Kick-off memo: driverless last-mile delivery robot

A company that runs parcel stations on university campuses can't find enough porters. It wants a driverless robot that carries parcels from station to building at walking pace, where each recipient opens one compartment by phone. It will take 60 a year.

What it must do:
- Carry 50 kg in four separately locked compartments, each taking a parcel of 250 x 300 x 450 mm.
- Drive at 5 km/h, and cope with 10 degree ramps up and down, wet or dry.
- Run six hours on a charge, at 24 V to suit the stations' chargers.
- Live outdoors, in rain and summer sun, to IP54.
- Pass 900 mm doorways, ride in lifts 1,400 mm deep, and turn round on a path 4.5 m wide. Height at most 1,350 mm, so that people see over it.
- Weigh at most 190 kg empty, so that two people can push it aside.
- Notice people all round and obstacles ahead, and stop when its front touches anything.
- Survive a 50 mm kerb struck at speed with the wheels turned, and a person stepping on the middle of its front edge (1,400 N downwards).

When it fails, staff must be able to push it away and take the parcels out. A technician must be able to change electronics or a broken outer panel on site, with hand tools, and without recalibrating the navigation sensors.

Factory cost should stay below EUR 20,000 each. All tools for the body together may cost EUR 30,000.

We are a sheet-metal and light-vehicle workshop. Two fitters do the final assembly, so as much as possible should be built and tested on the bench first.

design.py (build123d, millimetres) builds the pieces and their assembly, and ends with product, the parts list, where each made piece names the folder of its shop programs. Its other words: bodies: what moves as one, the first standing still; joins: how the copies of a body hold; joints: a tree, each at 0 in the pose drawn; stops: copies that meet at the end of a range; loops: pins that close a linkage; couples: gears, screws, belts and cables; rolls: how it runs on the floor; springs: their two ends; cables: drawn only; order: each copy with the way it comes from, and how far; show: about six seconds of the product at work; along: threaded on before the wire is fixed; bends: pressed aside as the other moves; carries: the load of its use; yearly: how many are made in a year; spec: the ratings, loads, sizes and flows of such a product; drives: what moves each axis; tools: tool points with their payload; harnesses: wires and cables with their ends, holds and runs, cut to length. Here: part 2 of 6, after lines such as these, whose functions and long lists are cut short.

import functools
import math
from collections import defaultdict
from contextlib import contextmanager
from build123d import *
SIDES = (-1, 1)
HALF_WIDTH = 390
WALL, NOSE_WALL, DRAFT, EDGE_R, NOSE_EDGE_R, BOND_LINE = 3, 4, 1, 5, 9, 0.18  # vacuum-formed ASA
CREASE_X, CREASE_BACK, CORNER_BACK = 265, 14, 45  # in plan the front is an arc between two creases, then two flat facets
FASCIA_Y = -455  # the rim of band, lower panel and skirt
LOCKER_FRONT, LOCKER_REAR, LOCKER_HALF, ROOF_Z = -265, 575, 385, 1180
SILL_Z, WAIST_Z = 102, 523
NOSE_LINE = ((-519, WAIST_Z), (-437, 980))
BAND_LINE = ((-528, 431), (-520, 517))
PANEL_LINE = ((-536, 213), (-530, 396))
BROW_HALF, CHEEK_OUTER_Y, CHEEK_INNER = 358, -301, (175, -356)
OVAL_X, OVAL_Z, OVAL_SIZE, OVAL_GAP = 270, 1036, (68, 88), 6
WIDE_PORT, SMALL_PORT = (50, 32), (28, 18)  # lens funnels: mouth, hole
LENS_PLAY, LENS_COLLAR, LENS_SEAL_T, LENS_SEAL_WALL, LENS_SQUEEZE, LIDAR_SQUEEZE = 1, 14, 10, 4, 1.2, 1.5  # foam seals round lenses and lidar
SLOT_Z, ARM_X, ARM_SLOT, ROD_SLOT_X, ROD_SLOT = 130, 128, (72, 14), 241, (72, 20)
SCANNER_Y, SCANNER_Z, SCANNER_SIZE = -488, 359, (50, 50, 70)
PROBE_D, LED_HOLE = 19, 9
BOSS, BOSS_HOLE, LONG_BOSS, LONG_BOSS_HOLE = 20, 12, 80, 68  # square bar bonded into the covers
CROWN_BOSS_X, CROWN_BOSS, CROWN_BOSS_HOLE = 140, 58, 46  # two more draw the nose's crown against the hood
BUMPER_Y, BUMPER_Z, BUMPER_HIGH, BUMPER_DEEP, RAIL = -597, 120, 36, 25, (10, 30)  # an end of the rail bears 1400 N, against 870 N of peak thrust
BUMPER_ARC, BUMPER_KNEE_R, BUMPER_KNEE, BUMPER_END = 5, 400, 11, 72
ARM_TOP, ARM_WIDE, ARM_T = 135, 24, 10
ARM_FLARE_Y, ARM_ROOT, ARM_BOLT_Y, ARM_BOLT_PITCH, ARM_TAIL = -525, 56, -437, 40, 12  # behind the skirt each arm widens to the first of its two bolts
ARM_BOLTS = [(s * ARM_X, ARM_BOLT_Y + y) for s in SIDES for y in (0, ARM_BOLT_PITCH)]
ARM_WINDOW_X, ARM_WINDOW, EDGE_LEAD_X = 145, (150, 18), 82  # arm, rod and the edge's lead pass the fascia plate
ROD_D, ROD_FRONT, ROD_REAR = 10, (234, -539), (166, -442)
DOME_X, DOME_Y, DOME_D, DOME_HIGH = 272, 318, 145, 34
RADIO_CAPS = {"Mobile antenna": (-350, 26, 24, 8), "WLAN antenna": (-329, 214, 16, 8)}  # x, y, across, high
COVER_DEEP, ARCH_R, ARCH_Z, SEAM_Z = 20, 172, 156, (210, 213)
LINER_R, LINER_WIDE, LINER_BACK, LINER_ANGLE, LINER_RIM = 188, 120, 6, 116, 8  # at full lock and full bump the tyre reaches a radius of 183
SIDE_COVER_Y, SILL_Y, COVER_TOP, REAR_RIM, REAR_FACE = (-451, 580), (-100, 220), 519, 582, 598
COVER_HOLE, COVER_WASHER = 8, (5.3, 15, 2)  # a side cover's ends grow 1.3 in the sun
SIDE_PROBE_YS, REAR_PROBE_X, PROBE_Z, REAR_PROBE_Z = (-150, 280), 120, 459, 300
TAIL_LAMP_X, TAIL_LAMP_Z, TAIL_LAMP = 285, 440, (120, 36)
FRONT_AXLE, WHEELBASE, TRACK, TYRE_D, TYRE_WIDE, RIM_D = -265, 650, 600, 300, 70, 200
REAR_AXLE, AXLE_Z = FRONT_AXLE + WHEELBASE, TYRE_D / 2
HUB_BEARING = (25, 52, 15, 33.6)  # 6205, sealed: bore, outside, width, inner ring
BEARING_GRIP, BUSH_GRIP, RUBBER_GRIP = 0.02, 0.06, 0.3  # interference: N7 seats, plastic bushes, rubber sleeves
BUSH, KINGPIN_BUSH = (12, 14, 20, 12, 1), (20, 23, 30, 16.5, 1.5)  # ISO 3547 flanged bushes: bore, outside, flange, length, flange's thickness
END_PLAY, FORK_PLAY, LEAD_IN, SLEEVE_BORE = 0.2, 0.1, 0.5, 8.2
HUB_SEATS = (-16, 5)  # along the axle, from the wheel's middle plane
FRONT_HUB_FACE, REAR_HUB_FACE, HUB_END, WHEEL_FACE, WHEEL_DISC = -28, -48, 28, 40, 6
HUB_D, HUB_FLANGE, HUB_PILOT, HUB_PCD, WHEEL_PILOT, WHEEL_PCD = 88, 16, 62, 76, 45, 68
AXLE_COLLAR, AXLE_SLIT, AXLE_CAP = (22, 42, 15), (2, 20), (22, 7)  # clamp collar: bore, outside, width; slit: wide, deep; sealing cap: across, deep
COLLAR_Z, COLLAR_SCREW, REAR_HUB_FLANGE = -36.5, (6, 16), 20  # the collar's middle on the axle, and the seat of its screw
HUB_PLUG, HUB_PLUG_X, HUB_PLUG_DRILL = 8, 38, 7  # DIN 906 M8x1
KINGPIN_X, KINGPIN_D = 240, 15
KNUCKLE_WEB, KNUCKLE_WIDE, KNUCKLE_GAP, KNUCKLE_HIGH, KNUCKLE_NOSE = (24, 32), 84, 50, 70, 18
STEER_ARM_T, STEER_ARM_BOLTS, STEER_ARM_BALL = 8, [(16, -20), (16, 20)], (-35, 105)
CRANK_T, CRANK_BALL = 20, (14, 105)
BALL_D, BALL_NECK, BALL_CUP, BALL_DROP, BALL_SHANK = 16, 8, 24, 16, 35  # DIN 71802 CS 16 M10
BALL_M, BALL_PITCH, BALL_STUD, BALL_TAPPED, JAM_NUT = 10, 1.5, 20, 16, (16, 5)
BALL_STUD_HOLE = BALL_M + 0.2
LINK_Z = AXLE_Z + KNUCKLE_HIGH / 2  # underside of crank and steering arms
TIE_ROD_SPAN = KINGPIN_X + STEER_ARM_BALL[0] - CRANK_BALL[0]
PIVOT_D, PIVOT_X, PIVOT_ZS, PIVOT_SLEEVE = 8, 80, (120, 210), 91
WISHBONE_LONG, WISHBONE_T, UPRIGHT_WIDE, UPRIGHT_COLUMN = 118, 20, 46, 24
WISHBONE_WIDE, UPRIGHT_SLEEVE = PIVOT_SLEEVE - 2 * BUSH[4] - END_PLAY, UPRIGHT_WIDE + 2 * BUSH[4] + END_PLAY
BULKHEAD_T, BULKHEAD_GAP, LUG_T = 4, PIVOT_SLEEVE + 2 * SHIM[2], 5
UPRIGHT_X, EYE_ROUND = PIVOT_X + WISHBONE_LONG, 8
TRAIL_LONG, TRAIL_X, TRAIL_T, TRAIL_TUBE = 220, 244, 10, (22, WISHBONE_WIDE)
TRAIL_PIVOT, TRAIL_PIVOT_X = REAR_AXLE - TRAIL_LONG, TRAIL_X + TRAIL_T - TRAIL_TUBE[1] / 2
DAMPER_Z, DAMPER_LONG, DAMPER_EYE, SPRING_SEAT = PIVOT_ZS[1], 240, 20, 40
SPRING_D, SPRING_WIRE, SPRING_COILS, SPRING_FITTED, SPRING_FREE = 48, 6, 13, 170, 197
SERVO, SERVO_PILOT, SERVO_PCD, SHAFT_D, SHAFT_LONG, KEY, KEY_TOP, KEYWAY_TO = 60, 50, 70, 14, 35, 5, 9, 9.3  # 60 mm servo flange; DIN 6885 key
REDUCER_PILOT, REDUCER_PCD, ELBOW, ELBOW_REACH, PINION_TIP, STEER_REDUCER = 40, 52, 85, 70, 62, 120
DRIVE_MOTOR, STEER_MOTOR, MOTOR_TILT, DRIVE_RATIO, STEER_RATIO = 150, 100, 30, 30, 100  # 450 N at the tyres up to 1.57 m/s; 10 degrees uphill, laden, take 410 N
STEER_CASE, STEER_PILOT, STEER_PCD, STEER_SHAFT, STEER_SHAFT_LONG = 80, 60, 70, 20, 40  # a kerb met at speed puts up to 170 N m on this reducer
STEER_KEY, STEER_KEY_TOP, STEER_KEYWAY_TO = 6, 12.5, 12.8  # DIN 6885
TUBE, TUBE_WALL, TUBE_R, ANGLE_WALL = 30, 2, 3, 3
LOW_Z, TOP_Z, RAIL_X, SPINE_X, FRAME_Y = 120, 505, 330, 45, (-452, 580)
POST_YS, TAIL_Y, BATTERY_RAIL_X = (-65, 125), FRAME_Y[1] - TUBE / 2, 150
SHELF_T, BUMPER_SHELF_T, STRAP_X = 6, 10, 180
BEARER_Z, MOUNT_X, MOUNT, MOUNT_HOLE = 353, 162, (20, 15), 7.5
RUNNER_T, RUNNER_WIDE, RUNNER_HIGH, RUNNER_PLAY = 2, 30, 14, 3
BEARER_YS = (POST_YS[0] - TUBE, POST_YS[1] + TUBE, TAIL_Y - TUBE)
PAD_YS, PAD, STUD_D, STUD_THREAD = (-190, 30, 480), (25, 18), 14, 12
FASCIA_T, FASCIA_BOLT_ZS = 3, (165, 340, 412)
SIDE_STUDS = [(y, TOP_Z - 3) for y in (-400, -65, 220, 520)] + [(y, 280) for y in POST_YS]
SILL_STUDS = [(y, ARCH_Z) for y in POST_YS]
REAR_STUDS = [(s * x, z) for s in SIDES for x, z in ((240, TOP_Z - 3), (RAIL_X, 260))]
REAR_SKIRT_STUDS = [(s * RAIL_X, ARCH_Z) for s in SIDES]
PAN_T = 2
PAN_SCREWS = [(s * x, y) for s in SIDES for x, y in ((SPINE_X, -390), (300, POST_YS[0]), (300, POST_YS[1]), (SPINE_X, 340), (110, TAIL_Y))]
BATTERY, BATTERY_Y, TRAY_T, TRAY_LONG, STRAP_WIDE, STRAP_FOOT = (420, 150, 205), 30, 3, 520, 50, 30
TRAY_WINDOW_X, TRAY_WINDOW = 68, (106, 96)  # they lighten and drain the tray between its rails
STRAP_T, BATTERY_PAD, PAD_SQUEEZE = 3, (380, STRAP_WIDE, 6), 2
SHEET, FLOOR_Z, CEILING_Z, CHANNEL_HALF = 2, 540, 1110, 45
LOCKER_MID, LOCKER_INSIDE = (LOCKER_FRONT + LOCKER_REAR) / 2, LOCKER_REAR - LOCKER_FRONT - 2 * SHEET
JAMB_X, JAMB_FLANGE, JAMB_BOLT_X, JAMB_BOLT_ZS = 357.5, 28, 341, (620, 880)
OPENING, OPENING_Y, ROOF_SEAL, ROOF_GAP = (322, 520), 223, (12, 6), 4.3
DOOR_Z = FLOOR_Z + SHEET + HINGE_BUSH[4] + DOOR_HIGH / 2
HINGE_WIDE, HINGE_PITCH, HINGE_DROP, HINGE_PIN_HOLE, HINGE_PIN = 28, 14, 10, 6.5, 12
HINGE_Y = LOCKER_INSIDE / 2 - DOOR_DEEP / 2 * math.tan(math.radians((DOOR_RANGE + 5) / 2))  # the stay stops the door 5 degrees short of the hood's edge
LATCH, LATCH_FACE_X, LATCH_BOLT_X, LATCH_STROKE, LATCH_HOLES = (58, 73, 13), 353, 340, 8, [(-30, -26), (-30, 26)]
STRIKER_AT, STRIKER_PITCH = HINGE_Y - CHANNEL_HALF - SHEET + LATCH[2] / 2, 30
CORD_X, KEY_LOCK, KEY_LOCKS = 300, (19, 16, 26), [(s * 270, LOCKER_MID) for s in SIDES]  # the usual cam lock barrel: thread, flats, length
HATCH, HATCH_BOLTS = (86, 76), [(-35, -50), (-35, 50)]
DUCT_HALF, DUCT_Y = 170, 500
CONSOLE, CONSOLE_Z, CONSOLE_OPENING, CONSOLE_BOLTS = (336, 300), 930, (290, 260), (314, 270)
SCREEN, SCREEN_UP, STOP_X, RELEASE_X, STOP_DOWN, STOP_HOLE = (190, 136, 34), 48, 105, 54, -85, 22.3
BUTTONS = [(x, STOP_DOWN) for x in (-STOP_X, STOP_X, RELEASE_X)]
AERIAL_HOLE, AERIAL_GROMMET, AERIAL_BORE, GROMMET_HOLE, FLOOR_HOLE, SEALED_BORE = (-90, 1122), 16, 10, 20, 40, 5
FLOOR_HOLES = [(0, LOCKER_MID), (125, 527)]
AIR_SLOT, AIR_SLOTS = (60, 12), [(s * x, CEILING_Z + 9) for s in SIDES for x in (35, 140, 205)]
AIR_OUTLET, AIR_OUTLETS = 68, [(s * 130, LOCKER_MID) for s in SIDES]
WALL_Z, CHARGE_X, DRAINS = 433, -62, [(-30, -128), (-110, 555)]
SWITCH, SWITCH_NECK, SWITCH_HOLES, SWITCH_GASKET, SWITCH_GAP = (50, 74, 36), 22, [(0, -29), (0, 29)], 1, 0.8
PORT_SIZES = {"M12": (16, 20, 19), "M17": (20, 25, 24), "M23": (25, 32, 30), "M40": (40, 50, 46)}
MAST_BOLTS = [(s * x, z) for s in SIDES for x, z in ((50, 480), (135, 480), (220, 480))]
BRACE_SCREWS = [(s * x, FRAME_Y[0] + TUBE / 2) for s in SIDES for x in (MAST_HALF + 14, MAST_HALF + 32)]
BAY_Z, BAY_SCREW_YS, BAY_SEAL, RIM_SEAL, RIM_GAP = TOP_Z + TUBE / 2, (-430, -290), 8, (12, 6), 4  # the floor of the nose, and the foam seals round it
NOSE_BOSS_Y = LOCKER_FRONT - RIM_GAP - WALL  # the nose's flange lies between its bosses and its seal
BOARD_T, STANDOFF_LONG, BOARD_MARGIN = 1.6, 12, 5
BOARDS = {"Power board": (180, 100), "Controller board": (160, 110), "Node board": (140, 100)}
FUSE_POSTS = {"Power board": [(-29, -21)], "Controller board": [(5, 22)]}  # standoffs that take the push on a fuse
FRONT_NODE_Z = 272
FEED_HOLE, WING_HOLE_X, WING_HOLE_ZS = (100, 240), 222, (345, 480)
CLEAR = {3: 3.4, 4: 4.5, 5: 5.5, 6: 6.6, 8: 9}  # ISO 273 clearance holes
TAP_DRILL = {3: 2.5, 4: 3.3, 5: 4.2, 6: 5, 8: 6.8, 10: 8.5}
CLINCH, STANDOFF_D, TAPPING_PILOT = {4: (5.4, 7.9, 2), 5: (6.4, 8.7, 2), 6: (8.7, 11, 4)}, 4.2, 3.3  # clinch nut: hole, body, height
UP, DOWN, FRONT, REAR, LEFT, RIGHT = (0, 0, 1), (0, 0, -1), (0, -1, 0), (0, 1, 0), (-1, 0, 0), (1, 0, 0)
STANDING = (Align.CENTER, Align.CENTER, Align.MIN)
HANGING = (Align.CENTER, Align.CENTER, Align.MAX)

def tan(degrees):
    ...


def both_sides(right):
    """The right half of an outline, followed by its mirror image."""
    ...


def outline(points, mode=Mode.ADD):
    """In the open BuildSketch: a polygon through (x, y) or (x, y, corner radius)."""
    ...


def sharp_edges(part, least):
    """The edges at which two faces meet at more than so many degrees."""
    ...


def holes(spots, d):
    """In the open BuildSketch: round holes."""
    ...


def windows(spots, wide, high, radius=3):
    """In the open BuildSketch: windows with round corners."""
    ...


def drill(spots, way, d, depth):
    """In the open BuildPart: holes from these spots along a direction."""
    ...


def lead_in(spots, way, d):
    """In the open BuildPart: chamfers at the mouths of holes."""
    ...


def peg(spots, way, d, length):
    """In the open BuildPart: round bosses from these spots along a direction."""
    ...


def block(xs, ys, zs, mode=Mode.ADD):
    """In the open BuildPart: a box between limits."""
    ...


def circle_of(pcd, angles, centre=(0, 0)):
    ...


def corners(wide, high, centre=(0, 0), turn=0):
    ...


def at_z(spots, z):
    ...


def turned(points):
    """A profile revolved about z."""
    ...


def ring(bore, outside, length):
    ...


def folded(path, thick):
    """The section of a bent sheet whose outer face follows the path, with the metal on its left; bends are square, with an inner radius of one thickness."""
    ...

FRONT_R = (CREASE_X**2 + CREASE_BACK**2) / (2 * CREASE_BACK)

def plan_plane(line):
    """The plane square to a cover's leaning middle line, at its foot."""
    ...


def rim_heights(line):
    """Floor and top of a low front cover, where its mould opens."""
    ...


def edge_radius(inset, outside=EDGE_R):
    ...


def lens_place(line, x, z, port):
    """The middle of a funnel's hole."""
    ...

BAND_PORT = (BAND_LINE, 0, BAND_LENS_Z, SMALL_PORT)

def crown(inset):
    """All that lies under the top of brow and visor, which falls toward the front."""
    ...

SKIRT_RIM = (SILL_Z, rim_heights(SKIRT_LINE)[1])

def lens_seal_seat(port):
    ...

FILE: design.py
def boss_planes(rim, floor_x, top_x, square_top=False):
    """Two bosses on a cover's floor and two under its top; with square_top the upper ones turn their square end to it, for a thicker bed of glue."""
    inside = WALL + BOND_LINE + 20 * tan(DRAFT)
    top = (top_x, rim[1] - inside - BOSS * (1 + tan(DRAFT)), 1) if square_top else (top_x, rim[1] - inside, -1)
    return [Plane((s * x, FASCIA_Y, z), (up, 0, 0), (0, 0, up)) for s in SIDES for x, z, up in ((floor_x, rim[0] + inside, 1), top)]


def nose_flank(z):
    """The inside of the nose's side wall at the back of its bosses."""
    y = NOSE_BOSS_Y
    if z > NOSE_LINE[1][1]:
        return BROW_HALF - NOSE_WALL + (y - CHEEK_OUTER_Y) / (LOCKER_FRONT + 20 - CHEEK_OUTER_Y)
    return HALF_WIDTH - NOSE_WALL + (plan_plane(NOSE_LINE).to_local_coords(Vector(0, y, z + BOSS / 2)).Y - CORNER_BACK - NOSE_WALL) * tan(DRAFT)


def under_crown(x):
    """Square to the inside of the crown, at the back of the bosses."""
    point, normal = max(crown(NOSE_WALL + BOND_LINE).find_intersection_points(Axis((x, NOSE_BOSS_Y, OVAL_Z), UP)), key=lambda hit: hit[0].Z)
    return Plane(point, (-normal.Z, 0, normal.X), (-normal.X, 0, -normal.Z))


FASCIA_BOSSES = {"Skirt-1": boss_planes(SKIRT_RIM, 330, 240, True), "Lower panel-1": boss_planes(rim_heights(PANEL_LINE), 230, 330),
                 "Sensor band-1": boss_planes(rim_heights(BAND_LINE), 250, 355)}
NOSE_BOSSES = [Plane((s * nose_flank(z), NOSE_BOSS_Y, z), (0, 0, s), (-s, 0, 0)) for s in SIDES for z in (570, 700, 840, 1040)]
CROWN_BOSSES = [under_crown(s * CROWN_BOSS_X) for s in SIDES]
FASCIA_HOLES = [*[(s * WING_HOLE_X, z) for s in SIDES for z in WING_HOLE_ZS], (0, SCANNER_Z + 14)]
BAND_CAMERA_Z = lens_place(*BAND_PORT).Z
BAND_CAMERA_HOLES, SCANNER_HOLES = [(-14, 0), (14, 0)], [(-20, -20), (20, 12)]
SCANNER_BOLTS = [(s * 15, SCANNER_Z - 24) for s in SIDES]


def boss_hole(plane, hole):
    spot = plane.offset(hole).origin
    return spot.X, spot.Z


NOSE_BOLTS = [boss_hole(p, LONG_BOSS_HOLE) for p in NOSE_BOSSES] + [boss_hole(p, CROWN_BOSS_HOLE) for p in CROWN_BOSSES]


def board_holes(board, centre=(0, 0)):
    return corners(*(v - 2 * BOARD_MARGIN for v in BOARDS[board]), centre) + [(centre[0] + x, centre[1] + y) for x, y in FUSE_POSTS.get(board, ())]


def port_hole(plug):
    return PORT_SIZES[plug[:3]][0] + 0.4


def make_fascia_plate():
    """Carries band, lower panel and skirt, and closes the scanner's slot from behind."""
    with BuildPart() as plate:
        with BuildSketch():
            outline(both_sides([(HALF_WIDTH, SILL_Z + 1, 5), (HALF_WIDTH, COVER_TOP - 1, 5)]))
            holes([boss_hole(p, BOSS_HOLE) for planes in FASCIA_BOSSES.values() for p in planes], CLEAR[5])
            holes([(s * STRAP_X, z) for s in SIDES for z in FASCIA_BOLT_ZS], CLINCH[5][0])
            holes(board_holes("Node board", (0, FRONT_NODE_Z)), STANDOFF_D)
            holes([(x, BAND_CAMERA_Z) for x, _ in BAND_CAMERA_HOLES], CLEAR[3])
            holes(SCANNER_BOLTS, CLINCH[4][0])
            windows([(0, BAND_CAMERA_Z)], 18, 18)
            holes([FEED_HOLE], port_hole("M12"))
            holes(FASCIA_HOLES, GROMMET_HOLE)
            windows([(s * ARM_WINDOW_X, SLOT_Z) for s in SIDES], *ARM_WINDOW)
        extrude(amount=FASCIA_T)
    return plate.part


def make_scanner_bracket():
    reach = FASCIA_Y - SCANNER_Y + SCANNER_SIZE[1] / 2
    with BuildPart() as bracket:
        extrude(Plane.YZ * folded([(0, -34), (0, 0), (-reach, 0)], SHEET), SCANNER_SIZE[0] / 2, both=True)
        drill([(x, 0, z - SCANNER_Z) for x, z in SCANNER_BOLTS], FRONT, CLEAR[4], SHEET)
        drill([(x, y + SCANNER_Y - FASCIA_Y, 0) for x, y in SCANNER_HOLES], DOWN, CLEAR[3], SHEET)
    return bracket.part


COLLAR_T = 6


def make_scanner_collar():
    """Closes the lower panel's notch round the scanner."""
    back = FASCIA_Y - SCANNER_Y
    with BuildPart() as collar:
        with BuildSketch():
            outline(both_sides([(38, -35, 3), (38, back)]))
            windows([(0, 0)], SCANNER_SIZE[0] - 1, SCANNER_SIZE[1] - 1, 3.5)
        extrude(amount=COLLAR_T)
    return collar.part


def lens_seal(port):
    """Squeezed by 30% between the lens barrel and the bezel's collar."""
    outside = lens_seal_seat(port) + LENS_SQUEEZE
    return ring(outside - 2 * LENS_SEAL_WALL, outside, LENS_SEAL_T)


def make_wide_lens_seal():
    return lens_seal(WIDE_PORT)


def make_small_lens_seal():
    return lens_seal(SMALL_PORT)


# ---------------------------------------------------------------- bumper
RAIL_Y = BUMPER_Y + BUMPER_DEEP + RAIL[0] / 2
ROD_SPAN = math.dist(ROD_FRONT, ROD_REAR)
ROD_EYE, ROD_FLAT_T, ROD_FLATS = 8, 5, (16, 26)


def bumper_path(end):
    """The rail's middle line, from its left end to its right; its middle is the origin."""
    with BuildLine() as path:
        arc = CenterArc((0, FRONT_R), FRONT_R, -90 - BUMPER_ARC, 2 * BUMPER_ARC)
        for side, tip in ((-1, 0), (1, 1)):
            knee = JernArc(arc @ tip, (arc % tip) * side, BUMPER_KNEE_R, side * BUMPER_KNEE)
            Line(knee @ 1, knee @ 1 + (knee % 1) * end)
    return path.wire()


def across_path(path):
    way = path % 0
    return Plane(path @ 0, Vector(UP).cross(way if way.X > 0 else -way), way if way.X > 0 else -way)


def make_bumper_rail():
    path = bumper_path(BUMPER_END)
    with BuildPart() as rail:
        with BuildSketch(across_path(path)):
            Rectangle(*RAIL)
        sweep(path=path)
    return rail.part


def make_bumper_edge():
    path = bumper_path(BUMPER_END + 10)
    front, back, half = -RAIL[0] / 2 - BUMPER_DEEP, RAIL[0] / 2 - 1, BUMPER_HIGH / 2
    with BuildPart() as edge:
        with BuildSketch(across_path(path)):
            outline([(back, -half), (back, half), (front, half, 16), (front, -half, 16)])
        sweep(path=path)
        ends = edge.faces().sort_by(Axis.X)
        fillet([e for end in (ends[0], ends[-1]) for e in end.edges().sort_by(Axis.Y)[:-1]], 9)
        add(make_bumper_rail(), mode=Mode.SUBTRACT)
    return edge.part


def behind_rail(points, origin):
    """In the open BuildSketch: a plate's outline, cut to the back of the rail."""
    outline(points)
    with Locations((-origin[0], RAIL_Y - origin[1])):
        add(make_bumper_rail().faces().sort_by(Axis.Z)[-1].moved(Pos(0, 0, -RAIL[1] / 2)), mode=Mode.SUBTRACT)


def make_bumper_arm():
    """A foot with 1400 N on the middle of the rail bends each arm with 89 N m, which is 115 MPa at its front bolt; right over one arm, 230 MPa."""
    front = RAIL_Y + ARM_X**2 / (2 * FRONT_R) - ARM_BOLT_Y
    flank = [(ARM_WIDE / 2, front), (ARM_WIDE / 2, ARM_FLARE_Y - ARM_BOLT_Y, 40), (ARM_ROOT / 2, -CLEAR[8], 20), (ARM_ROOT / 2, CLEAR[8], 20), (ARM_WIDE / 2, ARM_BOLT_PITCH + ARM_TAIL, 6)]
    with BuildPart() as arm:
        with BuildSketch():
            behind_rail(both_sides(flank), (ARM_X, ARM_BOLT_Y))
            holes([(0, 0), (0, ARM_BOLT_PITCH)], CLEAR[8])
        extrude(amount=ARM_T / 2, both=True)
    return arm.part


def make_bumper_lug():
    front = RAIL_Y + ROD_FRONT[0] ** 2 / (2 * FRONT_R) - ROD_FRONT[1]
    with BuildPart() as lug:
        with BuildSketch():
            behind_rail([(-10, front - 1.7), (10, front + 1.7), (8, 7, 6), (-8, 7, 6)], ROD_FRONT)
            holes([(0, 0)], 5)
        extrude(amount=LUG_T / 2, both=True)
    return lug.part


def make_bumper_rod():
    """A brace with a milled eye at each end."""
    with BuildPart() as rod:
        peg([(-ROD_EYE / 2 - 1, 0, 0)], RIGHT, ROD_D, ROD_SPAN + ROD_EYE + 2)
        for x0, x1 in ((-ROD_EYE, ROD_FLATS[0]), (ROD_SPAN - ROD_FLATS[1], ROD_SPAN + ROD_EYE)):
            for side in SIDES:
                block((x0, x1), (-ROD_D, ROD_D), (side * ROD_FLAT_T / 2, side * ROD_D), Mode.SUBTRACT)
        drill([(x, 0, ROD_D) for x in (0, ROD_SPAN)], DOWN, CLEAR[5], 2 * ROD_D)
    return rod.part


# ---------------------------------------------------------------- side and rear covers
def tray_body(us, vs, deep, inset, arches=()):
    """A shallow tray that opens toward -z, with its face at z = 0; with an inset, the room inside it."""
    reach = deep + 12 - inset
    flare = reach * tan(DRAFT)
    with BuildPart() as body:
        with BuildSketch(Plane.XY.offset(-inset - reach)):
            outline([(u + i * (flare - inset), v + j * (flare - inset)) for (u, i), (v, j) in (((us[0], -1), (vs[0], -1)), ((us[1], 1), (vs[0], -1)), ((us[1], 1), (vs[1], 1)), ((us[0], -1), (vs[1], 1)))])
        extrude(amount=reach, taper=DRAFT)
        for u in arches:
            with Locations((u, ARCH_Z, -inset)):
                Cone(ARCH_R + inset - flare, ARCH_R + inset, reach, align=HANGING, mode=Mode.SUBTRACT)
        fillet([e for e in sharp_edges(body.part, 40) if -reach < e.center().Z < -inset - 1], edge_radius(inset) + 1)
        fillet(body.faces().sort_by(Axis.Z)[-1].edges(), edge_radius(inset))
    return body.part


def side_cover_body(side, inset):
    return tray_body(sorted(side * y for y in SIDE_COVER_Y), (SEAM_Z[1], COVER_TOP), COVER_DEEP, inset, [side * FRONT_AXLE, side * REAR_AXLE])


def sill_body(inset):
    return tray_body((SILL_Y[0] - 20, SILL_Y[1] + 20), (SILL_Z, SEAM_Z[0]), COVER_DEEP, inset, [FRONT_AXLE, REAR_AXLE])


def rear_cover_body(inset):
    return tray_body((-HALF_WIDTH, HALF_WIDTH), (SEAM_Z[1], COVER_TOP), REAR_FACE - REAR_RIM, inset)


def rear_skirt_body(inset):
    return tray_body((-HALF_WIDTH, HALF_WIDTH), (SILL_Z, SEAM_Z[0]), REAR_FACE - REAR_RIM, inset)


def cut_outs(rounds, squares=()):
    """What the router takes out of a tray's face: (spots, d) and (spots, wide, high)."""
    with BuildSketch() as cuts:
        for spots, d in rounds:
            with Locations(*spots):
                Circle(d / 2)
        for spots, wide, high in squares:
            with Locations(*spots):
                RectangleRounded(wide, high, 3)
    return cuts.sketch


def side_cover_cuts(side):
    return cut_outs([*(([(side * y, z)], CLEAR[6] if abs(y) < 300 else COVER_HOLE) for y, z in SIDE_STUDS), ([(side * y, PROBE_Z) for y in SIDE_PROBE_YS], PROBE_D)])


def sill_cuts():
    return cut_outs([(SILL_STUDS, CLEAR[6])])


def rear_cover_cuts():
    return cut_outs([(REAR_STUDS, CLEAR[6]), ([(s * REAR_PROBE_X, REAR_PROBE_Z) for s in SIDES], PROBE_D), ([(-CHARGE_X, WALL_Z)], 36), ([(0, WALL_Z)], SWITCH_NECK + 6)],
                    [([(s * TAIL_LAMP_X, TAIL_LAMP_Z) for s in SIDES], TAIL_LAMP[0] + 1, TAIL_LAMP[1] + 1)])


def rear_skirt_cuts():
    return cut_outs([(REAR_SKIRT_STUDS, CLEAR[6])])


def tray(body, deep, cuts):
    with BuildPart() as cover:
        add(body(0))
        split(bisect_by=Plane.XY.offset(-deep))
        add(body(WALL), mode=Mode.SUBTRACT)
        extrude(cuts, WALL + 1, both=True, mode=Mode.SUBTRACT)
    return cover.part


def make_left_cover():
    return tray(functools.partial(side_cover_body, -1), COVER_DEEP, side_cover_cuts(-1))


def make_right_cover():
    return tray(functools.partial(side_cover_body, 1), COVER_DEEP, side_cover_cuts(1))


def make_arch_liner():
    """Keeps the tyre's spray off the deck; its axis is z, its crown lies toward +y."""
    with BuildPart() as liner:
        with BuildSketch(Plane.XZ.rotated((0, 0, 90 - LINER_ANGLE / 2))):
            with Locations((LINER_R + SHEET / 2, 0)):
                Rectangle(SHEET, LINER_WIDE)
        revolve(axis=Axis.Z, revolution_arc=LINER_ANGLE)
    return liner.part


def make_liner_rim():
    """Sets the liner off from the cover's arch."""
    inner = ARCH_R + WALL + 0.15
    with BuildPart() as rim:
        with BuildSketch(Plane.XZ.rotated((0, 0, 90 - LINER_ANGLE / 2))):
            with Locations(((inner + LINER_R) / 2, 0)):
                Rectangle(LINER_R - inner, LINER_RIM)
        revolve(axis=Axis.Z, revolution_arc=LINER_ANGLE)
    return rim.part


def make_sill():
    return tray(sill_body, COVER_DEEP, sill_cuts())


def make_rear_cover():
    return tray(rear_cover_body, REAR_FACE - REAR_RIM, rear_cover_cuts())


def make_rear_skirt():
    return tray(rear_skirt_body, REAR_FACE - REAR_RIM, rear_skirt_cuts())


# ---------------------------------------------------------------- frame
def tube(long, pilots=()):
    """Square tube along x, with pilot holes for tapping screws in its underside."""
    with BuildPart() as member:
        with BuildSketch(Plane.YZ):
            RectangleRounded(TUBE, TUBE, TUBE_R)
            RectangleRounded(TUBE - 2 * TUBE_WALL, TUBE - 2 * TUBE_WALL, TUBE_R - TUBE_WALL, mode=Mode.SUBTRACT)
        extrude(amount=long / 2, both=True)
        if pilots:
            drill([(x, 0, -TUBE / 2) for x in pilots], UP, TAPPING_PILOT, TUBE_WALL)
    return member.part


FRONT_SPINE = (FRAME_Y[0], POST_YS[0] - TUBE / 2)
REAR_SPINE = (POST_YS[1] + TUBE / 2, TAIL_Y - TUBE / 2)


def make_side_rail():
    """Lies with its pilot holes up, for the bay's floor."""
    return tube(FRAME_Y[1] - FRAME_Y[0], [y - sum(FRAME_Y) / 2 for y in BAY_SCREW_YS])


def make_top_crossmember():
    """The front one lies with its pilot holes up, for the mast's braces."""
    return tube(2 * RAIL_X - TUBE, [x for x, _ in BRACE_SCREWS])


def make_low_crossmember():
    return tube(2 * RAIL_X + TUBE, [x for x, y in PAN_SCREWS if y == POST_YS[0]])


def make_tail_crossmember():
    return tube(2 * RAIL_X + TUBE, [x for x, y in PAN_SCREWS if y == TAIL_Y])


def spine(span):
    return tube(span[1] - span[0], [y - sum(span) / 2 for x, y in PAN_SCREWS if x > 0 and span[0] < y < span[1]])


def make_front_spine():
    return spine(FRONT_SPINE)


def make_rear_spine():
    return spine(REAR_SPINE)


def make_battery_rail():
    return tube(POST_YS[1] - POST_YS[0] - TUBE)


def make_post():
    return tube(TOP_Z - LOW_Z - TUBE)


def make_deck_bearer():
    with BuildPart() as bearer:
        with BuildSketch(Plane.YZ):
            outline([(0, 0), (TUBE, 0), (TUBE, ANGLE_WALL), (ANGLE_WALL, ANGLE_WALL), (ANGLE_WALL, TUBE), (0, TUBE)])
        extrude(amount=RAIL_X + TUBE / 2, both=True)
        drill([(s * MOUNT_X, TUBE / 2, 0) for s in SIDES], UP, MOUNT_HOLE, ANGLE_WALL)
    return bearer.part


def make_deck_runner():
    """The drawer's rubber mounts slide on it from the tail to their screws; its lip, toward +x, guides them."""
    lip, half = MOUNT[0] / 2 + RUNNER_PLAY + RUNNER_T, (BEARER_YS[2] - BEARER_YS[0]) / 2
    with BuildPart() as runner:
        extrude(Plane.XZ * folded([(lip - RUNNER_WIDE, 0), (lip, 0), (lip, RUNNER_HIGH)], RUNNER_T), half + TUBE / 2, both=True)
        drill([(0, s * half, 0) for s in SIDES], UP, MOUNT_HOLE, RUNNER_T)
    return runner.part


def make_bulkhead():
    """Two of these carry the wishbones, the front dampers and the steering shelf."""
    foot, notch, wing, top = LOW_Z - TUBE / 2, SPINE_X + TUBE / 2, RAIL_X - TUBE / 2, TOP_Z + TUBE / 2
    waist, eye_z = PIVOT_X + 16, DAMPER_Z + DAMPER_LONG
    with BuildPart() as plate:
        with BuildSketch():
            outline(both_sides([(notch, foot + TUBE), (notch, foot), (waist, foot, 12), (waist, 250, 60), (UPRIGHT_X + 18, eye_z - 20, 30), (wing, top - TUBE), (wing, top)]))
            outline(both_sides([(50, 262, 15), (140, eye_z, 15)]), Mode.SUBTRACT)
            windows([(0, LINK_Z - 4)], 116, 58, 6)
            holes([(s * x, z) for s in SIDES for x, z in ((PIVOT_X, PIVOT_ZS[0]), (PIVOT_X, PIVOT_ZS[1]), (UPRIGHT_X, eye_z))], PIVOT_D)
            holes(MAST_BOLTS, CLEAR[6])
        extrude(amount=BULKHEAD_T)
    return plate.part


REDUCER_ANGLES, HUB_ANGLES = (45, 135, 225, 315), (60, 120, 240, 300)


def make_steering_shelf():
    with BuildPart() as shelf:
        with BuildSketch():
            Rectangle(110, BULKHEAD_GAP)
            holes([(0, 0)], STEER_PILOT)
            holes(circle_of(STEER_PCD, REDUCER_ANGLES), CLEAR[6])
        extrude(amount=SHELF_T)
    return shelf.part


def make_bumper_shelf():
    """Its two wings lead the arms' moment into the spines: 95 MPa under a foot on the middle of the rail."""
    end, back = STRAP_X + TUBE / 2, ARM_BOLT_PITCH + TUBE / 2
    wing = [(ARM_X + ARM_ROOT / 2 + 10, TUBE / 2, 10), (ARM_X + ARM_WIDE / 2 + 5, back, 10), (SPINE_X - TUBE / 2, back, 5), (SPINE_X - TUBE / 2, TUBE / 2, 10)]
    with BuildPart() as shelf:
        with BuildSketch():
            outline(both_sides([(end, -TUBE / 2, 2), (end, TUBE / 2, 2), *wing]))
            with Locations((0, -ARM_BOLT_Y)):
                holes(ARM_BOLTS, CLEAR[8])
                holes([(s * ROD_REAR[0], ROD_REAR[1]) for s in SIDES], 5)
        extrude(amount=BUMPER_SHELF_T)
    return shelf.part


def make_fascia_strap():
    with BuildPart() as strap:
        with BuildSketch():
            outline(both_sides([(TUBE / 2, LOW_Z + TUBE / 2 + BUMPER_SHELF_T), (TUBE / 2, TOP_Z - TUBE / 2)]))
            holes([(0, z) for z in FASCIA_BOLT_ZS], CLEAR[6])
        extrude(amount=LUG_T)
    return strap.part


def lug(reach):
    with BuildPart() as plate:
        with BuildSketch():
            outline([(-reach, -TUBE / 2), (TUBE / 2, -TUBE / 2, 14), (TUBE / 2, TUBE / 2, 14), (-reach, TUBE / 2)])
            holes([(0, 0)], PIVOT_D)
        extrude(amount=LUG_T / 2, both=True)
    return plate.part


def make_damper_lug():
    return lug(TOP_Z - TUBE / 2 - DAMPER_Z - DAMPER_LONG)


def make_arm_lug():
    """Sits on the corner of the crossmember; the pivot is the origin."""
    back, top = POST_YS[1] + TUBE / 2 - TRAIL_PIVOT, LOW_Z + TUBE / 2 - AXLE_Z
    with BuildPart() as plate:
        with BuildSketch():
            outline([(back, top - TUBE + 3), (16, -12, 15), (16, 16, 15), (-14, 16, 20), (back - TUBE + 5, top), (back, top)])
            holes([(0, 0)], PIVOT_D)
        extrude(amount=LUG_T / 2, both=True)
    return plate.part


def stud(d, long, thread, deep):
    with BuildPart() as bar:
        Cylinder(d / 2, long, align=STANDING)
        drill([(0, 0, long)], DOWN, TAP_DRILL[thread], long)
        drill([(0, 0, long)], DOWN, thread, deep)
    return bar.part


def make_body_pad():
    return stud(*PAD, 8, PAD[1])


def make_side_stud():
    return stud(STUD_D, HALF_WIDTH - WALL - RAIL_X - TUBE / 2, 5, STUD_THREAD)


def make_rear_stud():
    return stud(STUD_D, REAR_FACE - WALL - FRAME_Y[1], 5, STUD_THREAD)


def make_belly_pan():
    edge = TUBE / 2
    with BuildPart() as pan:
        with BuildSketch():
            outline(both_sides([(SPINE_X + edge - 2, FRAME_Y[0] + 2, 5), (SPINE_X + edge - 2, POST_YS[0] - edge, 40), (RAIL_X + edge, POST_YS[0] - edge, 5), (RAIL_X + edge, POST_YS[1] + edge, 5),
                                (125, POST_YS[1] + edge, 20), (125, FRAME_Y[1], 5)]))
            holes(PAN_SCREWS, CLEAR[5])
        extrude(amount=PAN_T)
    return pan.part


STRAP_BOLT_X = BATTERY[0] / 2 + STRAP_T + STRAP_FOOT - 12


def make_battery_tray():
    half = BATTERY[1] / 2 + TRAY_T + 1
    with BuildPart() as trough:
        extrude(Plane.YZ * folded([(-half, 28), (-half, 0), (half, 0), (half, 28)], TRAY_T), TRAY_LONG / 2, both=True)
        drill([(s * STRAP_BOLT_X, 0, 0) for s in SIDES], UP, CLINCH[6][0], TRAY_T)
        with BuildSketch():
            with GridLocations(2 * TRAY_WINDOW_X, 0, 2, 1):
                RectangleRounded(*TRAY_WINDOW, 12)
        extrude(amount=TRAY_T, mode=Mode.SUBTRACT)
    return trough.part


def make_battery_strap():
    half, high, foot = BATTERY[0] / 2 + 1, BATTERY[2] + BATTERY_PAD[2] - PAD_SQUEEZE, STRAP_T + STRAP_FOOT
    with BuildPart() as strap:
        extrude(Plane.XZ * folded([(-half - foot, 0), (-half, 0), (-half, high), (half, high), (half, 0), (half + foot, 0)], STRAP_T), STRAP_WIDE / 2, both=True)
        drill([(s * STRAP_BOLT_X, 0, 0) for s in SIDES], UP, 7.5, STRAP_T)
    return strap.part


# ---------------------------------------------------------------- suspension and steering
def wishbone_plan():
    half, gap, eye = WISHBONE_WIDE / 2, (UPRIGHT_SLEEVE + FORK_PLAY) / 2, WISHBONE_T / 2
    tip = WISHBONE_LONG + eye
    ear = [(WISHBONE_LONG - 22, gap, 6), (tip - 1, gap), (tip, gap + 1), (tip, half), (-eye, half)]
    with BuildSketch() as plan:
        outline(ear + [(p[0], -p[1], *p[2:]) for p in reversed(ear)])
        windows([(48, 0)], 62, 58, 14)
    return plan.sketch


def make_wishbone():
    """Bushed at the frame; its fork is clamped on the upright's sleeve."""
    with BuildPart() as arm:
        extrude(wishbone_plan(), WISHBONE_T / 2, both=True)
        with BuildSketch(Plane.XZ):
            with Locations((WISHBONE_LONG / 2, 0)):
                RectangleRounded(WISHBONE_LONG + WISHBONE_T, WISHBONE_T, EYE_ROUND)
        extrude(amount=WISHBONE_WIDE, both=True, mode=Mode.INTERSECT)
        for x, d in ((0, BUSH[1]), (WISHBONE_LONG, PIVOT_D)):
            drill([(x, WISHBONE_WIDE / 2, 0)], FRONT, d, WISHBONE_WIDE)
            for side in SIDES:
                lead_in([(x, side * WISHBONE_WIDE / 2, 0)], (0, -side, 0), d)
    return arm.part


COLUMN_X = UPRIGHT_X - KINGPIN_X
BOSS_HALF = (KNUCKLE_GAP - FORK_PLAY - END_PLAY) / 2 - KINGPIN_BUSH[4]
EYE_SLOT_Z = DAMPER_Z - AXLE_Z - 14


def upright_side():
    half, nose = UPRIGHT_COLUMN / 2, UPRIGHT_WIDE / 2
    low, high = PIVOT_ZS[0] - AXLE_Z - half, PIVOT_ZS[1] - AXLE_Z + half
    with BuildSketch() as side:
        outline([(COLUMN_X - half, low, 10), (COLUMN_X + half, low, 8), (COLUMN_X + half, -BOSS_HALF, 8), (nose, -BOSS_HALF), (nose, BOSS_HALF),
                 (COLUMN_X + half, BOSS_HALF, 8), (COLUMN_X + half, high, 10), (COLUMN_X - half, high, 10)])
    return side.sketch

def make_upright():
    """Hangs between the wishbones and holds the kingpin's two bushes, which bear 13 MPa in a 3 g bump with side force."""
    with BuildPart() as upright:
        extrude(Plane.XZ * upright_side(), UPRIGHT_WIDE / 2, both=True)
        with BuildSketch():
            with Locations((-50, 0)):
                SlotCenterToCenter(100, UPRIGHT_WIDE)
        extrude(amount=100, both=True, mode=Mode.INTERSECT)
        drill([(0, 0, -BOSS_HALF)], UP, KINGPIN_BUSH[1], 2 * BOSS_HALF)
        drill([(COLUMN_X, UPRIGHT_WIDE / 2, z - AXLE_Z) for z in PIVOT_ZS], FRONT, BUSH[1], UPRIGHT_WIDE)
        for side in SIDES:
            lead_in([(0, 0, side * BOSS_HALF)], (0, 0, -side), KINGPIN_BUSH[1])
            lead_in([(COLUMN_X, side * UPRIGHT_WIDE / 2, z - AXLE_Z) for z in PIVOT_ZS], (0, -side, 0), BUSH[1])
        block((COLUMN_X - 20, COLUMN_X + 20), (-DAMPER_EYE / 2, DAMPER_EYE / 2), (EYE_SLOT_Z, 100), Mode.SUBTRACT)
    return upright.part


KNUCKLE_SPIGOT, KNUCKLE_EYE, JAW_CHAMFER = 1.5, 42, 1
KNUCKLE_BOLTS = [(y, z) for z, y in circle_of(HUB_PCD, HUB_ANGLES)]


def knuckle_plan(stock=0):
    half = KNUCKLE_WIDE / 2
    with BuildSketch() as plan:
        outline([(KNUCKLE_WEB[1] + stock, -half), (KNUCKLE_WEB[1] + stock, half), (KNUCKLE_WEB[0] - 4, half), (-KNUCKLE_NOSE, 12, 18), (-KNUCKLE_NOSE, -12, 18), (KNUCKLE_WEB[0] - 4, -half)])
    return plan.sketch


def make_knuckle():
    with BuildPart() as knuckle:
        extrude(knuckle_plan(), KNUCKLE_HIGH / 2, both=True)
        block((-KNUCKLE_WIDE, KNUCKLE_WEB[0]), (-KNUCKLE_WIDE, KNUCKLE_WIDE), (-KNUCKLE_GAP / 2, KNUCKLE_GAP / 2), Mode.SUBTRACT)
        peg([(KNUCKLE_WEB[1], 0, 0)], RIGHT, HUB_PILOT - 0.1, KNUCKLE_SPIGOT)
        drill([(KNUCKLE_WEB[0], 0, 0)], RIGHT, KNUCKLE_EYE, 20)
        drill([(KNUCKLE_WEB[0], y, z) for y, z in KNUCKLE_BOLTS], RIGHT, CLEAR[6], 20)
        drill([(0, 0, KNUCKLE_HIGH / 2)], DOWN, KINGPIN_D, KNUCKLE_HIGH)
        lead_in([(0, 0, -KNUCKLE_HIGH / 2)], UP, KINGPIN_D)
        with BuildSketch(Plane.XZ):
            outline([(-KNUCKLE_NOSE + x, side * (KNUCKLE_GAP / 2 + JAW_CHAMFER - x)) for side, x in ((-1, -1), (-1, 2), (1, 2), (1, -1))])
        extrude(amount=KNUCKLE_WIDE / 2, both=True, mode=Mode.SUBTRACT)
        drill(at_z(STEER_ARM_BOLTS, KNUCKLE_HIGH / 2), DOWN, 6, (KNUCKLE_HIGH - KNUCKLE_GAP) / 2)
    return knuckle.part


KINGPIN_HEAD, KINGPIN_FLATS, KINGPIN_SEAT, KINGPIN_LONG = (24, 6), 19, 76, 98
KINGPIN_PROFILE = [(0, -KINGPIN_HEAD[1]), (KINGPIN_HEAD[0] / 2, -KINGPIN_HEAD[1], 0.5), (KINGPIN_HEAD[0] / 2, 0), (KINGPIN_D / 2 - 0.01, 0), (KINGPIN_D / 2 - 0.01, KINGPIN_SEAT),
                   (4.7, KINGPIN_SEAT), (4.7, KINGPIN_SEAT + 4), (6, KINGPIN_SEAT + 4), (6, KINGPIN_LONG, 1.2), (0, KINGPIN_LONG)]


def make_kingpin():
    with BuildPart() as pin:
        add(turned(KINGPIN_PROFILE))
        for side in SIDES:
            block((side * KINGPIN_FLATS / 2, side * KINGPIN_HEAD[0]), (-KINGPIN_HEAD[0], KINGPIN_HEAD[0]), (-KINGPIN_HEAD[1], 0), Mode.SUBTRACT)
    return pin.part


def sleeve_profile(bore, outside, long):
    return [(bore / 2, 0, 0.3), (outside / 2, 0, 0.3), (outside / 2, long, 0.3), (bore / 2, long, 0.3)]


KINGPIN_SLEEVE = sleeve_profile(KINGPIN_D, KINGPIN_BUSH[0], KNUCKLE_GAP - FORK_PLAY)
SLEEVES = {"Pivot sleeve": PIVOT_SLEEVE, "Upright sleeve": UPRIGHT_SLEEVE, "Damper sleeve": DAMPER_EYE}
HUB_SPACER = sleeve_profile(25.3, 31, HUB_SEATS[1] - HUB_SEATS[0] - HUB_BEARING[2])
DAMPER_SPACER = sleeve_profile(BUSH[0] + 0.2, 17, (PIVOT_SLEEVE - DAMPER_EYE) / 2)


def make_kingpin_sleeve():
    return turned(KINGPIN_SLEEVE)


def bolt_sleeve(name):
    return sleeve_profile(SLEEVE_BORE, BUSH[0], SLEEVES[name])


def make_pivot_sleeve():
    return turned(bolt_sleeve("Pivot sleeve"))


def make_upright_sleeve():
    return turned(bolt_sleeve("Upright sleeve"))


def make_damper_sleeve():
    return turned(bolt_sleeve("Damper sleeve"))


def make_hub_spacer():
    return turned(HUB_SPACER)


def make_damper_spacer():
    return turned(DAMPER_SPACER)


def make_steering_arm():
    """Slanted toward the middle of the rear axle, so that the inner wheel turns 33 degrees and the outer one 24."""
    x, y = STEER_ARM_BALL
    with BuildPart() as arm:
        with BuildSketch():
            outline([(24, -32, 6), (24, 30, 8), (x + 8, y + 16, 10), (x - 15, y + 7, 10), (-7, 34, 40), (-18, -12, 14)])
            holes([(0, 0)], KINGPIN_D)
            holes(STEER_ARM_BOLTS, CLEAR[6])
            holes([STEER_ARM_BALL], BALL_STUD_HOLE)
        extrude(amount=STEER_ARM_T / 2, both=True)
    return arm.part


CRANK_HUB, CRANK_EAR, CRANK_SLIT, PINCH_X = 20, 30, 2, 18


def crank_plan():
    half, reach = CRANK_BALL
    top = [(CRANK_EAR, CRANK_HUB, 4), (-CRANK_HUB, CRANK_HUB, 40), (-reach + 35, 10, 30), (-reach + 6, half + 11, 10), (-reach - 11, half + 11, 10)]
    with BuildSketch() as plan:
        outline(top + [(x, -y, r) for x, y, r in reversed(top)])
        holes([(0, 0)], STEER_SHAFT)
        holes([(-reach, s * half) for s in SIDES], BALL_M)
    return plan.sketch


def make_steering_crank():
    """An M8 screw draws the slit hub shut, which then holds about 100 N m by friction; the key clocks it and takes what is over."""
    with BuildPart() as crank:
        extrude(crank_plan(), CRANK_T)
        block((-STEER_KEYWAY_TO, 0), (-STEER_KEY / 2, STEER_KEY / 2), (0, CRANK_T), Mode.SUBTRACT)
        block((0, CRANK_EAR), (-CRANK_SLIT / 2, CRANK_SLIT / 2), (0, CRANK_T), Mode.SUBTRACT)
        drill([(PINCH_X, 0, CRANK_T / 2)], REAR, CLEAR[8], CRANK_HUB)
        drill([(PINCH_X, 0, CRANK_T / 2)], FRONT, 8, CRANK_HUB)
    return crank.part


TIE_ROD_LONG, TIE_ROD_THREAD, TIE_ROD_FLATS, TIE_ROD_RELIEF = TIE_ROD_SPAN - 2 * BALL_SHANK + 24, 21, 12, 7.7
TIE_ROD_END = [(0, 0), (BALL_M / 2, 0, 1.1), (BALL_M / 2, TIE_ROD_THREAD), (TIE_ROD_RELIEF / 2, TIE_ROD_THREAD), (TIE_ROD_RELIEF / 2, TIE_ROD_THREAD + 3),
               (TIE_ROD_FLATS / 2 + 1, TIE_ROD_THREAD + 3)]
TIE_ROD_PROFILE = TIE_ROD_END + [(p[0], TIE_ROD_LONG - p[1], *p[2:]) for p in reversed(TIE_ROD_END)]


def make_tie_rod():
    """A hexagon turnbuckle that sets the toe in place: the thread at +z is left-handed."""
    with BuildPart() as rod:
        add(turned(TIE_ROD_PROFILE))
        hexagon(TIE_ROD_FLATS, 0, TIE_ROD_LONG, Mode.INTERSECT)
    return rod.part


TRAIL_HUB_BOLTS = circle_of(HUB_PCD, [a - MOTOR_TILT for a in HUB_ANGLES])
TRAIL_REDUCER_BOLTS = circle_of(REDUCER_PCD, [a - MOTOR_TILT for a in REDUCER_ANGLES])
TRAIL_RECESS = TRAIL_X + TRAIL_T - TRACK / 2 - REAR_HUB_FACE


def make_right_arm():
    """The trailing arm: the axle is the origin, the pivot lies toward -x and the wheel toward +z."""
    eye = DAMPER_Z - AXLE_Z
    with BuildPart() as arm:
        with BuildSketch():
            outline([(-TRAIL_LONG - 18, -17, 16), (50, -55, 49), (50, 25, 49), (11, eye + 14, 12), (-11, eye + 14, 12), (-45, 40, 40), (-TRAIL_LONG - 18, 17, 16)])
            holes([(0, 0)], REDUCER_PILOT)
            holes(TRAIL_HUB_BOLTS, CLEAR[6])
            holes(TRAIL_REDUCER_BOLTS, CLEAR[5])
            holes([(0, eye)], 8)
            holes([(-TRAIL_LONG, 0)], TRAIL_TUBE[0] + 0.2)
        extrude(amount=TRAIL_T)
        drill([(0, 0, TRAIL_T)], DOWN, HUB_D + 0.1, TRAIL_RECESS)
    return arm.part


def make_left_arm():
    with BuildPart() as arm:
        add(make_right_arm())
        mirror(about=Plane.YZ, mode=Mode.REPLACE)
    return arm.part


PIVOT_TUBE = sleeve_profile(BUSH[1], *TRAIL_TUBE)


def make_pivot_tube():
    return turned(PIVOT_TUBE)


def make_arm_gusset():
    with BuildPart() as gusset:
        with BuildSketch():
            outline([(0, 6), (6, 0), (70, 0), (70, 6), (6, 115), (0, 115)])
        extrude(amount=LUG_T / 2, both=True)
    return gusset.part


def hub_profile(face, thick=HUB_FLANGE):
    seat, waist, pilot = (HUB_BEARING[1] - BEARING_GRIP) / 2, 23, HUB_PILOT / 2
    shoulders = (HUB_SEATS[0] + HUB_BEARING[2], HUB_SEATS[1])
    return [(pilot, face, 0.5), (HUB_D / 2, face, 0.5), (HUB_D / 2, face + thick, 0.5), (33, face + thick), (33, HUB_END, 1), (seat, HUB_END, 0.8),
            (seat, shoulders[1]), (waist, shoulders[1]), (waist, shoulders[0]), (seat, shoulders[0]), (seat, face + 11, 0.8), (pilot, face + 11)]


def hub_housing(face, thick=HUB_FLANGE):
    with BuildPart() as housing:
        add(turned(hub_profile(face, thick)))
        drill(at_z(circle_of(HUB_PCD, HUB_ANGLES), face), UP, 6, thick)
    return housing.part


def make_front_hub():
    return hub_housing(FRONT_HUB_FACE)


KEY_HOLE, KEY_HOLE_DEEP = (HUB_D / 2, COLLAR_SCREW[1], COLLAR_Z), 30


def make_rear_hub():
    """A hexagon key reaches the axle collar's screw through the plugged hole in its flange."""
    with BuildPart() as housing:
        add(hub_housing(REAR_HUB_FACE, REAR_HUB_FLANGE))
        drill([KEY_HOLE], LEFT, HUB_PLUG_DRILL, KEY_HOLE_DEEP)
        drill([KEY_HOLE], LEFT, HUB_PLUG, 2 * HUB_PLUG)
    return housing.part


WHEEL_BOLTS = circle_of(WHEEL_PCD, range(0, 360, 60))
AXLE_SLIT_END = REAR_HUB_FACE + 2 + AXLE_SLIT[1]


def axle_profile(face, bore):
    """An M25 x 1.5 end with its relief, the bearings' seat, the seal's land, the wheel's flange and pilot. A bored axle has a neck for its collar and a seat for its cap."""
    end, seat, land, tip = face + 2, HUB_BEARING[0] / 2, HUB_SEATS[1] + HUB_BEARING[2], WHEEL_FACE + WHEEL_DISC
    neck, shoulder, cap, floor = AXLE_COLLAR[0] / 2 - 0.01, COLLAR_Z + AXLE_COLLAR[2] / 2, AXLE_CAP[0] / 2, tip - AXLE_CAP[1]
    inner = [(bore / 2, end, 0.5), (neck, end, 0.5), (neck, shoulder), (seat, shoulder, 1)] if bore else [(0, end), (seat, end, 1)]
    outer = [(cap, tip, 0.5), (cap, floor), (bore / 2, floor)] if bore else [(0, tip)]
    return [*inner, (seat, HUB_SEATS[0]), (seat - 1.2, HUB_SEATS[0]), (seat - 1.2, HUB_SEATS[0] + 3), (seat + 0.004, HUB_SEATS[0] + 3), (seat + 0.004, land),
            (16, land, 0.8), (16, HUB_END + 1), (HUB_D / 2, HUB_END + 1, 0.5), (HUB_D / 2, WHEEL_FACE, 0.5), (WHEEL_PILOT / 2 - 0.05, WHEEL_FACE), (WHEEL_PILOT / 2 - 0.05, tip, 1), *outer]


def axle(face, bore):
    with BuildPart() as shaft:
        add(turned(axle_profile(face, bore)))
        drill(at_z(WHEEL_BOLTS, WHEEL_FACE), DOWN, 8, WHEEL_FACE - HUB_END)
        if bore:
            block((0, KEYWAY_TO), (-KEY / 2, KEY / 2), (face, WHEEL_FACE + WHEEL_DISC), Mode.SUBTRACT)
            block((-AXLE_SLIT[0] / 2, AXLE_SLIT[0] / 2), (-HUB_D / 2, HUB_D / 2), (face, AXLE_SLIT_END), Mode.SUBTRACT)
    return shaft.part


def make_front_axle():
    return axle(FRONT_HUB_FACE, 0)


def make_rear_axle():
    """The collar draws its slit neck shut on the reducer's shaft, where it holds about 50 N m by friction; the key takes what is over. A cap seals the bore."""
    return axle(REAR_HUB_FACE, SHAFT_D)


def make_coil_spring():
    return ring(SPRING_D - 2 * SPRING_WIRE, SPRING_D, SPRING_FITTED)


# ---------------------------------------------------------------- locker
HINGE_BOLT_YS = [e * HINGE_Y + s * HINGE_PITCH / 2 for e in SIDES for s in SIDES]
JAMB_BOLTS = [(s * JAMB_BOLT_X, z) for s in SIDES for z in JAMB_BOLT_ZS]
LOCKER_HIGH = CEILING_Z - FLOOR_Z
CEILING_HALF, CEILING_LIP = LOCKER_HALF - 2, ROOF_Z - SHEET - CEILING_Z - ROOF_GAP


def make_hood():
    """Front wall, roof and rear wall in one sheet; the origin is the middle of the roof."""
    half, drop = LOCKER_INSIDE / 2 + SHEET, WAIST_Z - ROOF_Z
    wall = Plane((0, 0, -ROOF_Z), RIGHT, FRONT)
    with BuildPart() as hood:
        extrude(Plane.YZ * folded([(half, drop), (half, 0), (-half, 0), (-half, drop)], SHEET), LOCKER_HALF, both=True)
        extrude(wall * cut_outs([(JAMB_BOLTS + NOSE_BOLTS, CLEAR[6]), ([AERIAL_HOLE], AERIAL_GROMMET)], [(AIR_SLOTS, *AIR_SLOT)]), half, mode=Mode.SUBTRACT)
        extrude(wall * cut_outs([(JAMB_BOLTS, CLEAR[6]), (corners(*CONSOLE_BOLTS, (0, CONSOLE_Z)), CLINCH[5][0])], [([(0, CONSOLE_Z)], *CONSOLE_OPENING)]), -half, mode=Mode.SUBTRACT)
        drill([(s * DOME_X, DOME_Y - LOCKER_MID, 0) for s in SIDES], DOWN, 16.5, SHEET)
        drill([(x, y - LOCKER_MID, 0) for x, y, *_ in RADIO_CAPS.values()], DOWN, 10.5, SHEET)
    return hood.part


def lock_barrel(play=0):
    """A release lock's section, with the two flats that keep it from turning."""
    with BuildSketch(mode=Mode.PRIVATE) as barrel:
        Circle((KEY_LOCK[0] + play) / 2)
        Rectangle(2 * KEY_LOCK[0], KEY_LOCK[1] + play, mode=Mode.INTERSECT)
    return barrel.sketch


def make_locker_floor():
    with BuildPart() as floor:
        drop = WAIST_Z - FLOOR_Z
        extrude(Plane.XZ * folded([(CEILING_HALF, drop), (CEILING_HALF, 0), (-CEILING_HALF, 0), (-CEILING_HALF, drop)], SHEET), LOCKER_INSIDE / 2 - 0.5, both=True)
        drill([(s * RAIL_X, y - LOCKER_MID, 0) for s in SIDES for y in PAD_YS], DOWN, CLEAR[8], SHEET)
        drill([(x, y - LOCKER_MID, 0) for x, y in FLOOR_HOLES], DOWN, FLOOR_HOLE, SHEET)
        drill([(x, y - LOCKER_MID, 0) for x, y in AIR_OUTLETS], DOWN, AIR_OUTLET, SHEET)
        with BuildSketch():
            with Locations(*[(x, y - LOCKER_MID) for x, y in KEY_LOCKS]):
                add(lock_barrel(0.3))
        extrude(amount=-SHEET, mode=Mode.SUBTRACT)
        drill([(CEILING_HALF, y, -HINGE_DROP) for y in HINGE_BOLT_YS], LEFT, CLINCH[4][0], 2 * CEILING_HALF)
    return floor.part


def make_locker_ceiling():
    """The loft above it carries the antenna cables; the latch harness is tied in through its two windows."""
    with BuildPart() as ceiling:
        extrude(Plane.XZ * folded([(-CEILING_HALF, CEILING_LIP), (-CEILING_HALF, 0), (CEILING_HALF, 0), (CEILING_HALF, CEILING_LIP)], SHEET), LOCKER_INSIDE / 2 - 0.5, both=True)
        extrude(cut_outs([], [([(s * 230, 0) for s in SIDES], 250, 2 * CHANNEL_HALF - 6), ([(0, LOCKER_INSIDE / 2)], 2 * DUCT_HALF - 8, 30)]), SHEET, mode=Mode.SUBTRACT)
        drill([(CEILING_HALF, y, HINGE_DROP) for y in HINGE_BOLT_YS], LEFT, CLINCH[4][0], 2 * CEILING_HALF)
    return ceiling.part


def make_door_frame():
    """One side of the locker with its two openings; its outer face is z = 0."""
    half, middle = LOCKER_INSIDE / 2, FLOOR_Z + LOCKER_HIGH / 2
    with BuildPart() as frame:
        extrude(Plane.XZ * folded([(half, -JAMB_FLANGE), (half, 0), (-half, 0), (-half, -JAMB_FLANGE)], SHEET), LOCKER_HIGH / 2, both=True)
        extrude(cut_outs([], [([(s * OPENING_Y, 0) for s in SIDES], *OPENING), ([(s * (HINGE_Y - STRIKER_AT - 3), DOOR_Z - middle) for s in SIDES], 19, 10)]), -SHEET, mode=Mode.SUBTRACT)
        for side in SIDES:
            drill([(side * half, z - middle, JAMB_BOLT_X - JAMB_X) for z in JAMB_BOLT_ZS], (-side, 0, 0), CLINCH[5][0], SHEET)
    return frame.part


def make_channel_wall():
    """A hatch at each edge lets a latch out into the compartment."""
    half, level = JAMB_X - SHEET, DOOR_Z - FLOOR_Z - LOCKER_HIGH / 2
    with BuildPart() as wall:
        with BuildSketch():
            Rectangle(2 * half, LOCKER_HIGH)
            windows([(s * half, level) for s in SIDES], 2 * HATCH[0], HATCH[1])
            holes([(s * (LATCH_BOLT_X + x), z + level) for s in SIDES for x, z in HATCH_BOLTS], CLINCH[5][0])
        extrude(amount=SHEET / 2, both=True)
    return wall.part


def make_latch_plate():
    """The latch's bolt is the origin; the slots set the door's squeeze on its seal by 1 mm each way."""
    edge = LATCH_FACE_X - LATCH_BOLT_X + 1.5
    with BuildPart() as plate:
        with BuildSketch():
            with Locations((edge - (HATCH[0] + 12) / 2, 0)):
                RectangleRounded(HATCH[0] + 12, HATCH[1] + 44, 4)
            holes(LATCH_HOLES, CLEAR[4])
            with Locations(*HATCH_BOLTS):
                SlotOverall(CLEAR[5] + 2, CLEAR[5], mode=Mode.SUBTRACT)
        extrude(amount=SHEET / 2, both=True)
    return plate.part


FRONT_DIVIDER = (LOCKER_FRONT + SHEET + 0.5, LOCKER_MID - CHANNEL_HALF - SHEET)
REAR_DIVIDER = (LOCKER_MID + CHANNEL_HALF + SHEET, DUCT_Y)


def divider(span):
    with BuildPart() as wall:
        with BuildSketch():
            Rectangle(span[1] - span[0], LOCKER_HIGH)
        extrude(amount=SHEET / 2, both=True)
    return wall.part


def make_front_divider():
    return divider(FRONT_DIVIDER)


def make_rear_divider():
    return divider(REAR_DIVIDER)


def make_console_duct():
    deep = LOCKER_REAR - SHEET - 0.5 - DUCT_Y
    with BuildPart() as duct:
        extrude(folded([(-DUCT_HALF, deep), (-DUCT_HALF, 0), (DUCT_HALF, 0), (DUCT_HALF, deep)], SHEET), LOCKER_HIGH)
    return duct.part


def make_console_panel():
    grille = [(0, STOP_DOWN), *circle_of(16, range(0, 360, 60), (0, STOP_DOWN)), *circle_of(32, range(0, 360, 30), (0, STOP_DOWN))]
    with BuildPart() as panel:
        with BuildSketch():
            RectangleRounded(*CONSOLE, 12)
            windows([(0, SCREEN_UP)], SCREEN[0] + 1, SCREEN[1] + 1, 1)
            holes(BUTTONS, STOP_HOLE)  # IEC 60947-5-1 mounting hole
            holes(corners(*CONSOLE_BOLTS), CLEAR[5])
            holes(corners(SCREEN[0] + 14, SCREEN[1] - 20, (0, SCREEN_UP)), CLEAR[3])
            holes(grille, 3.5)
        extrude(amount=SHEET)
    return panel.part
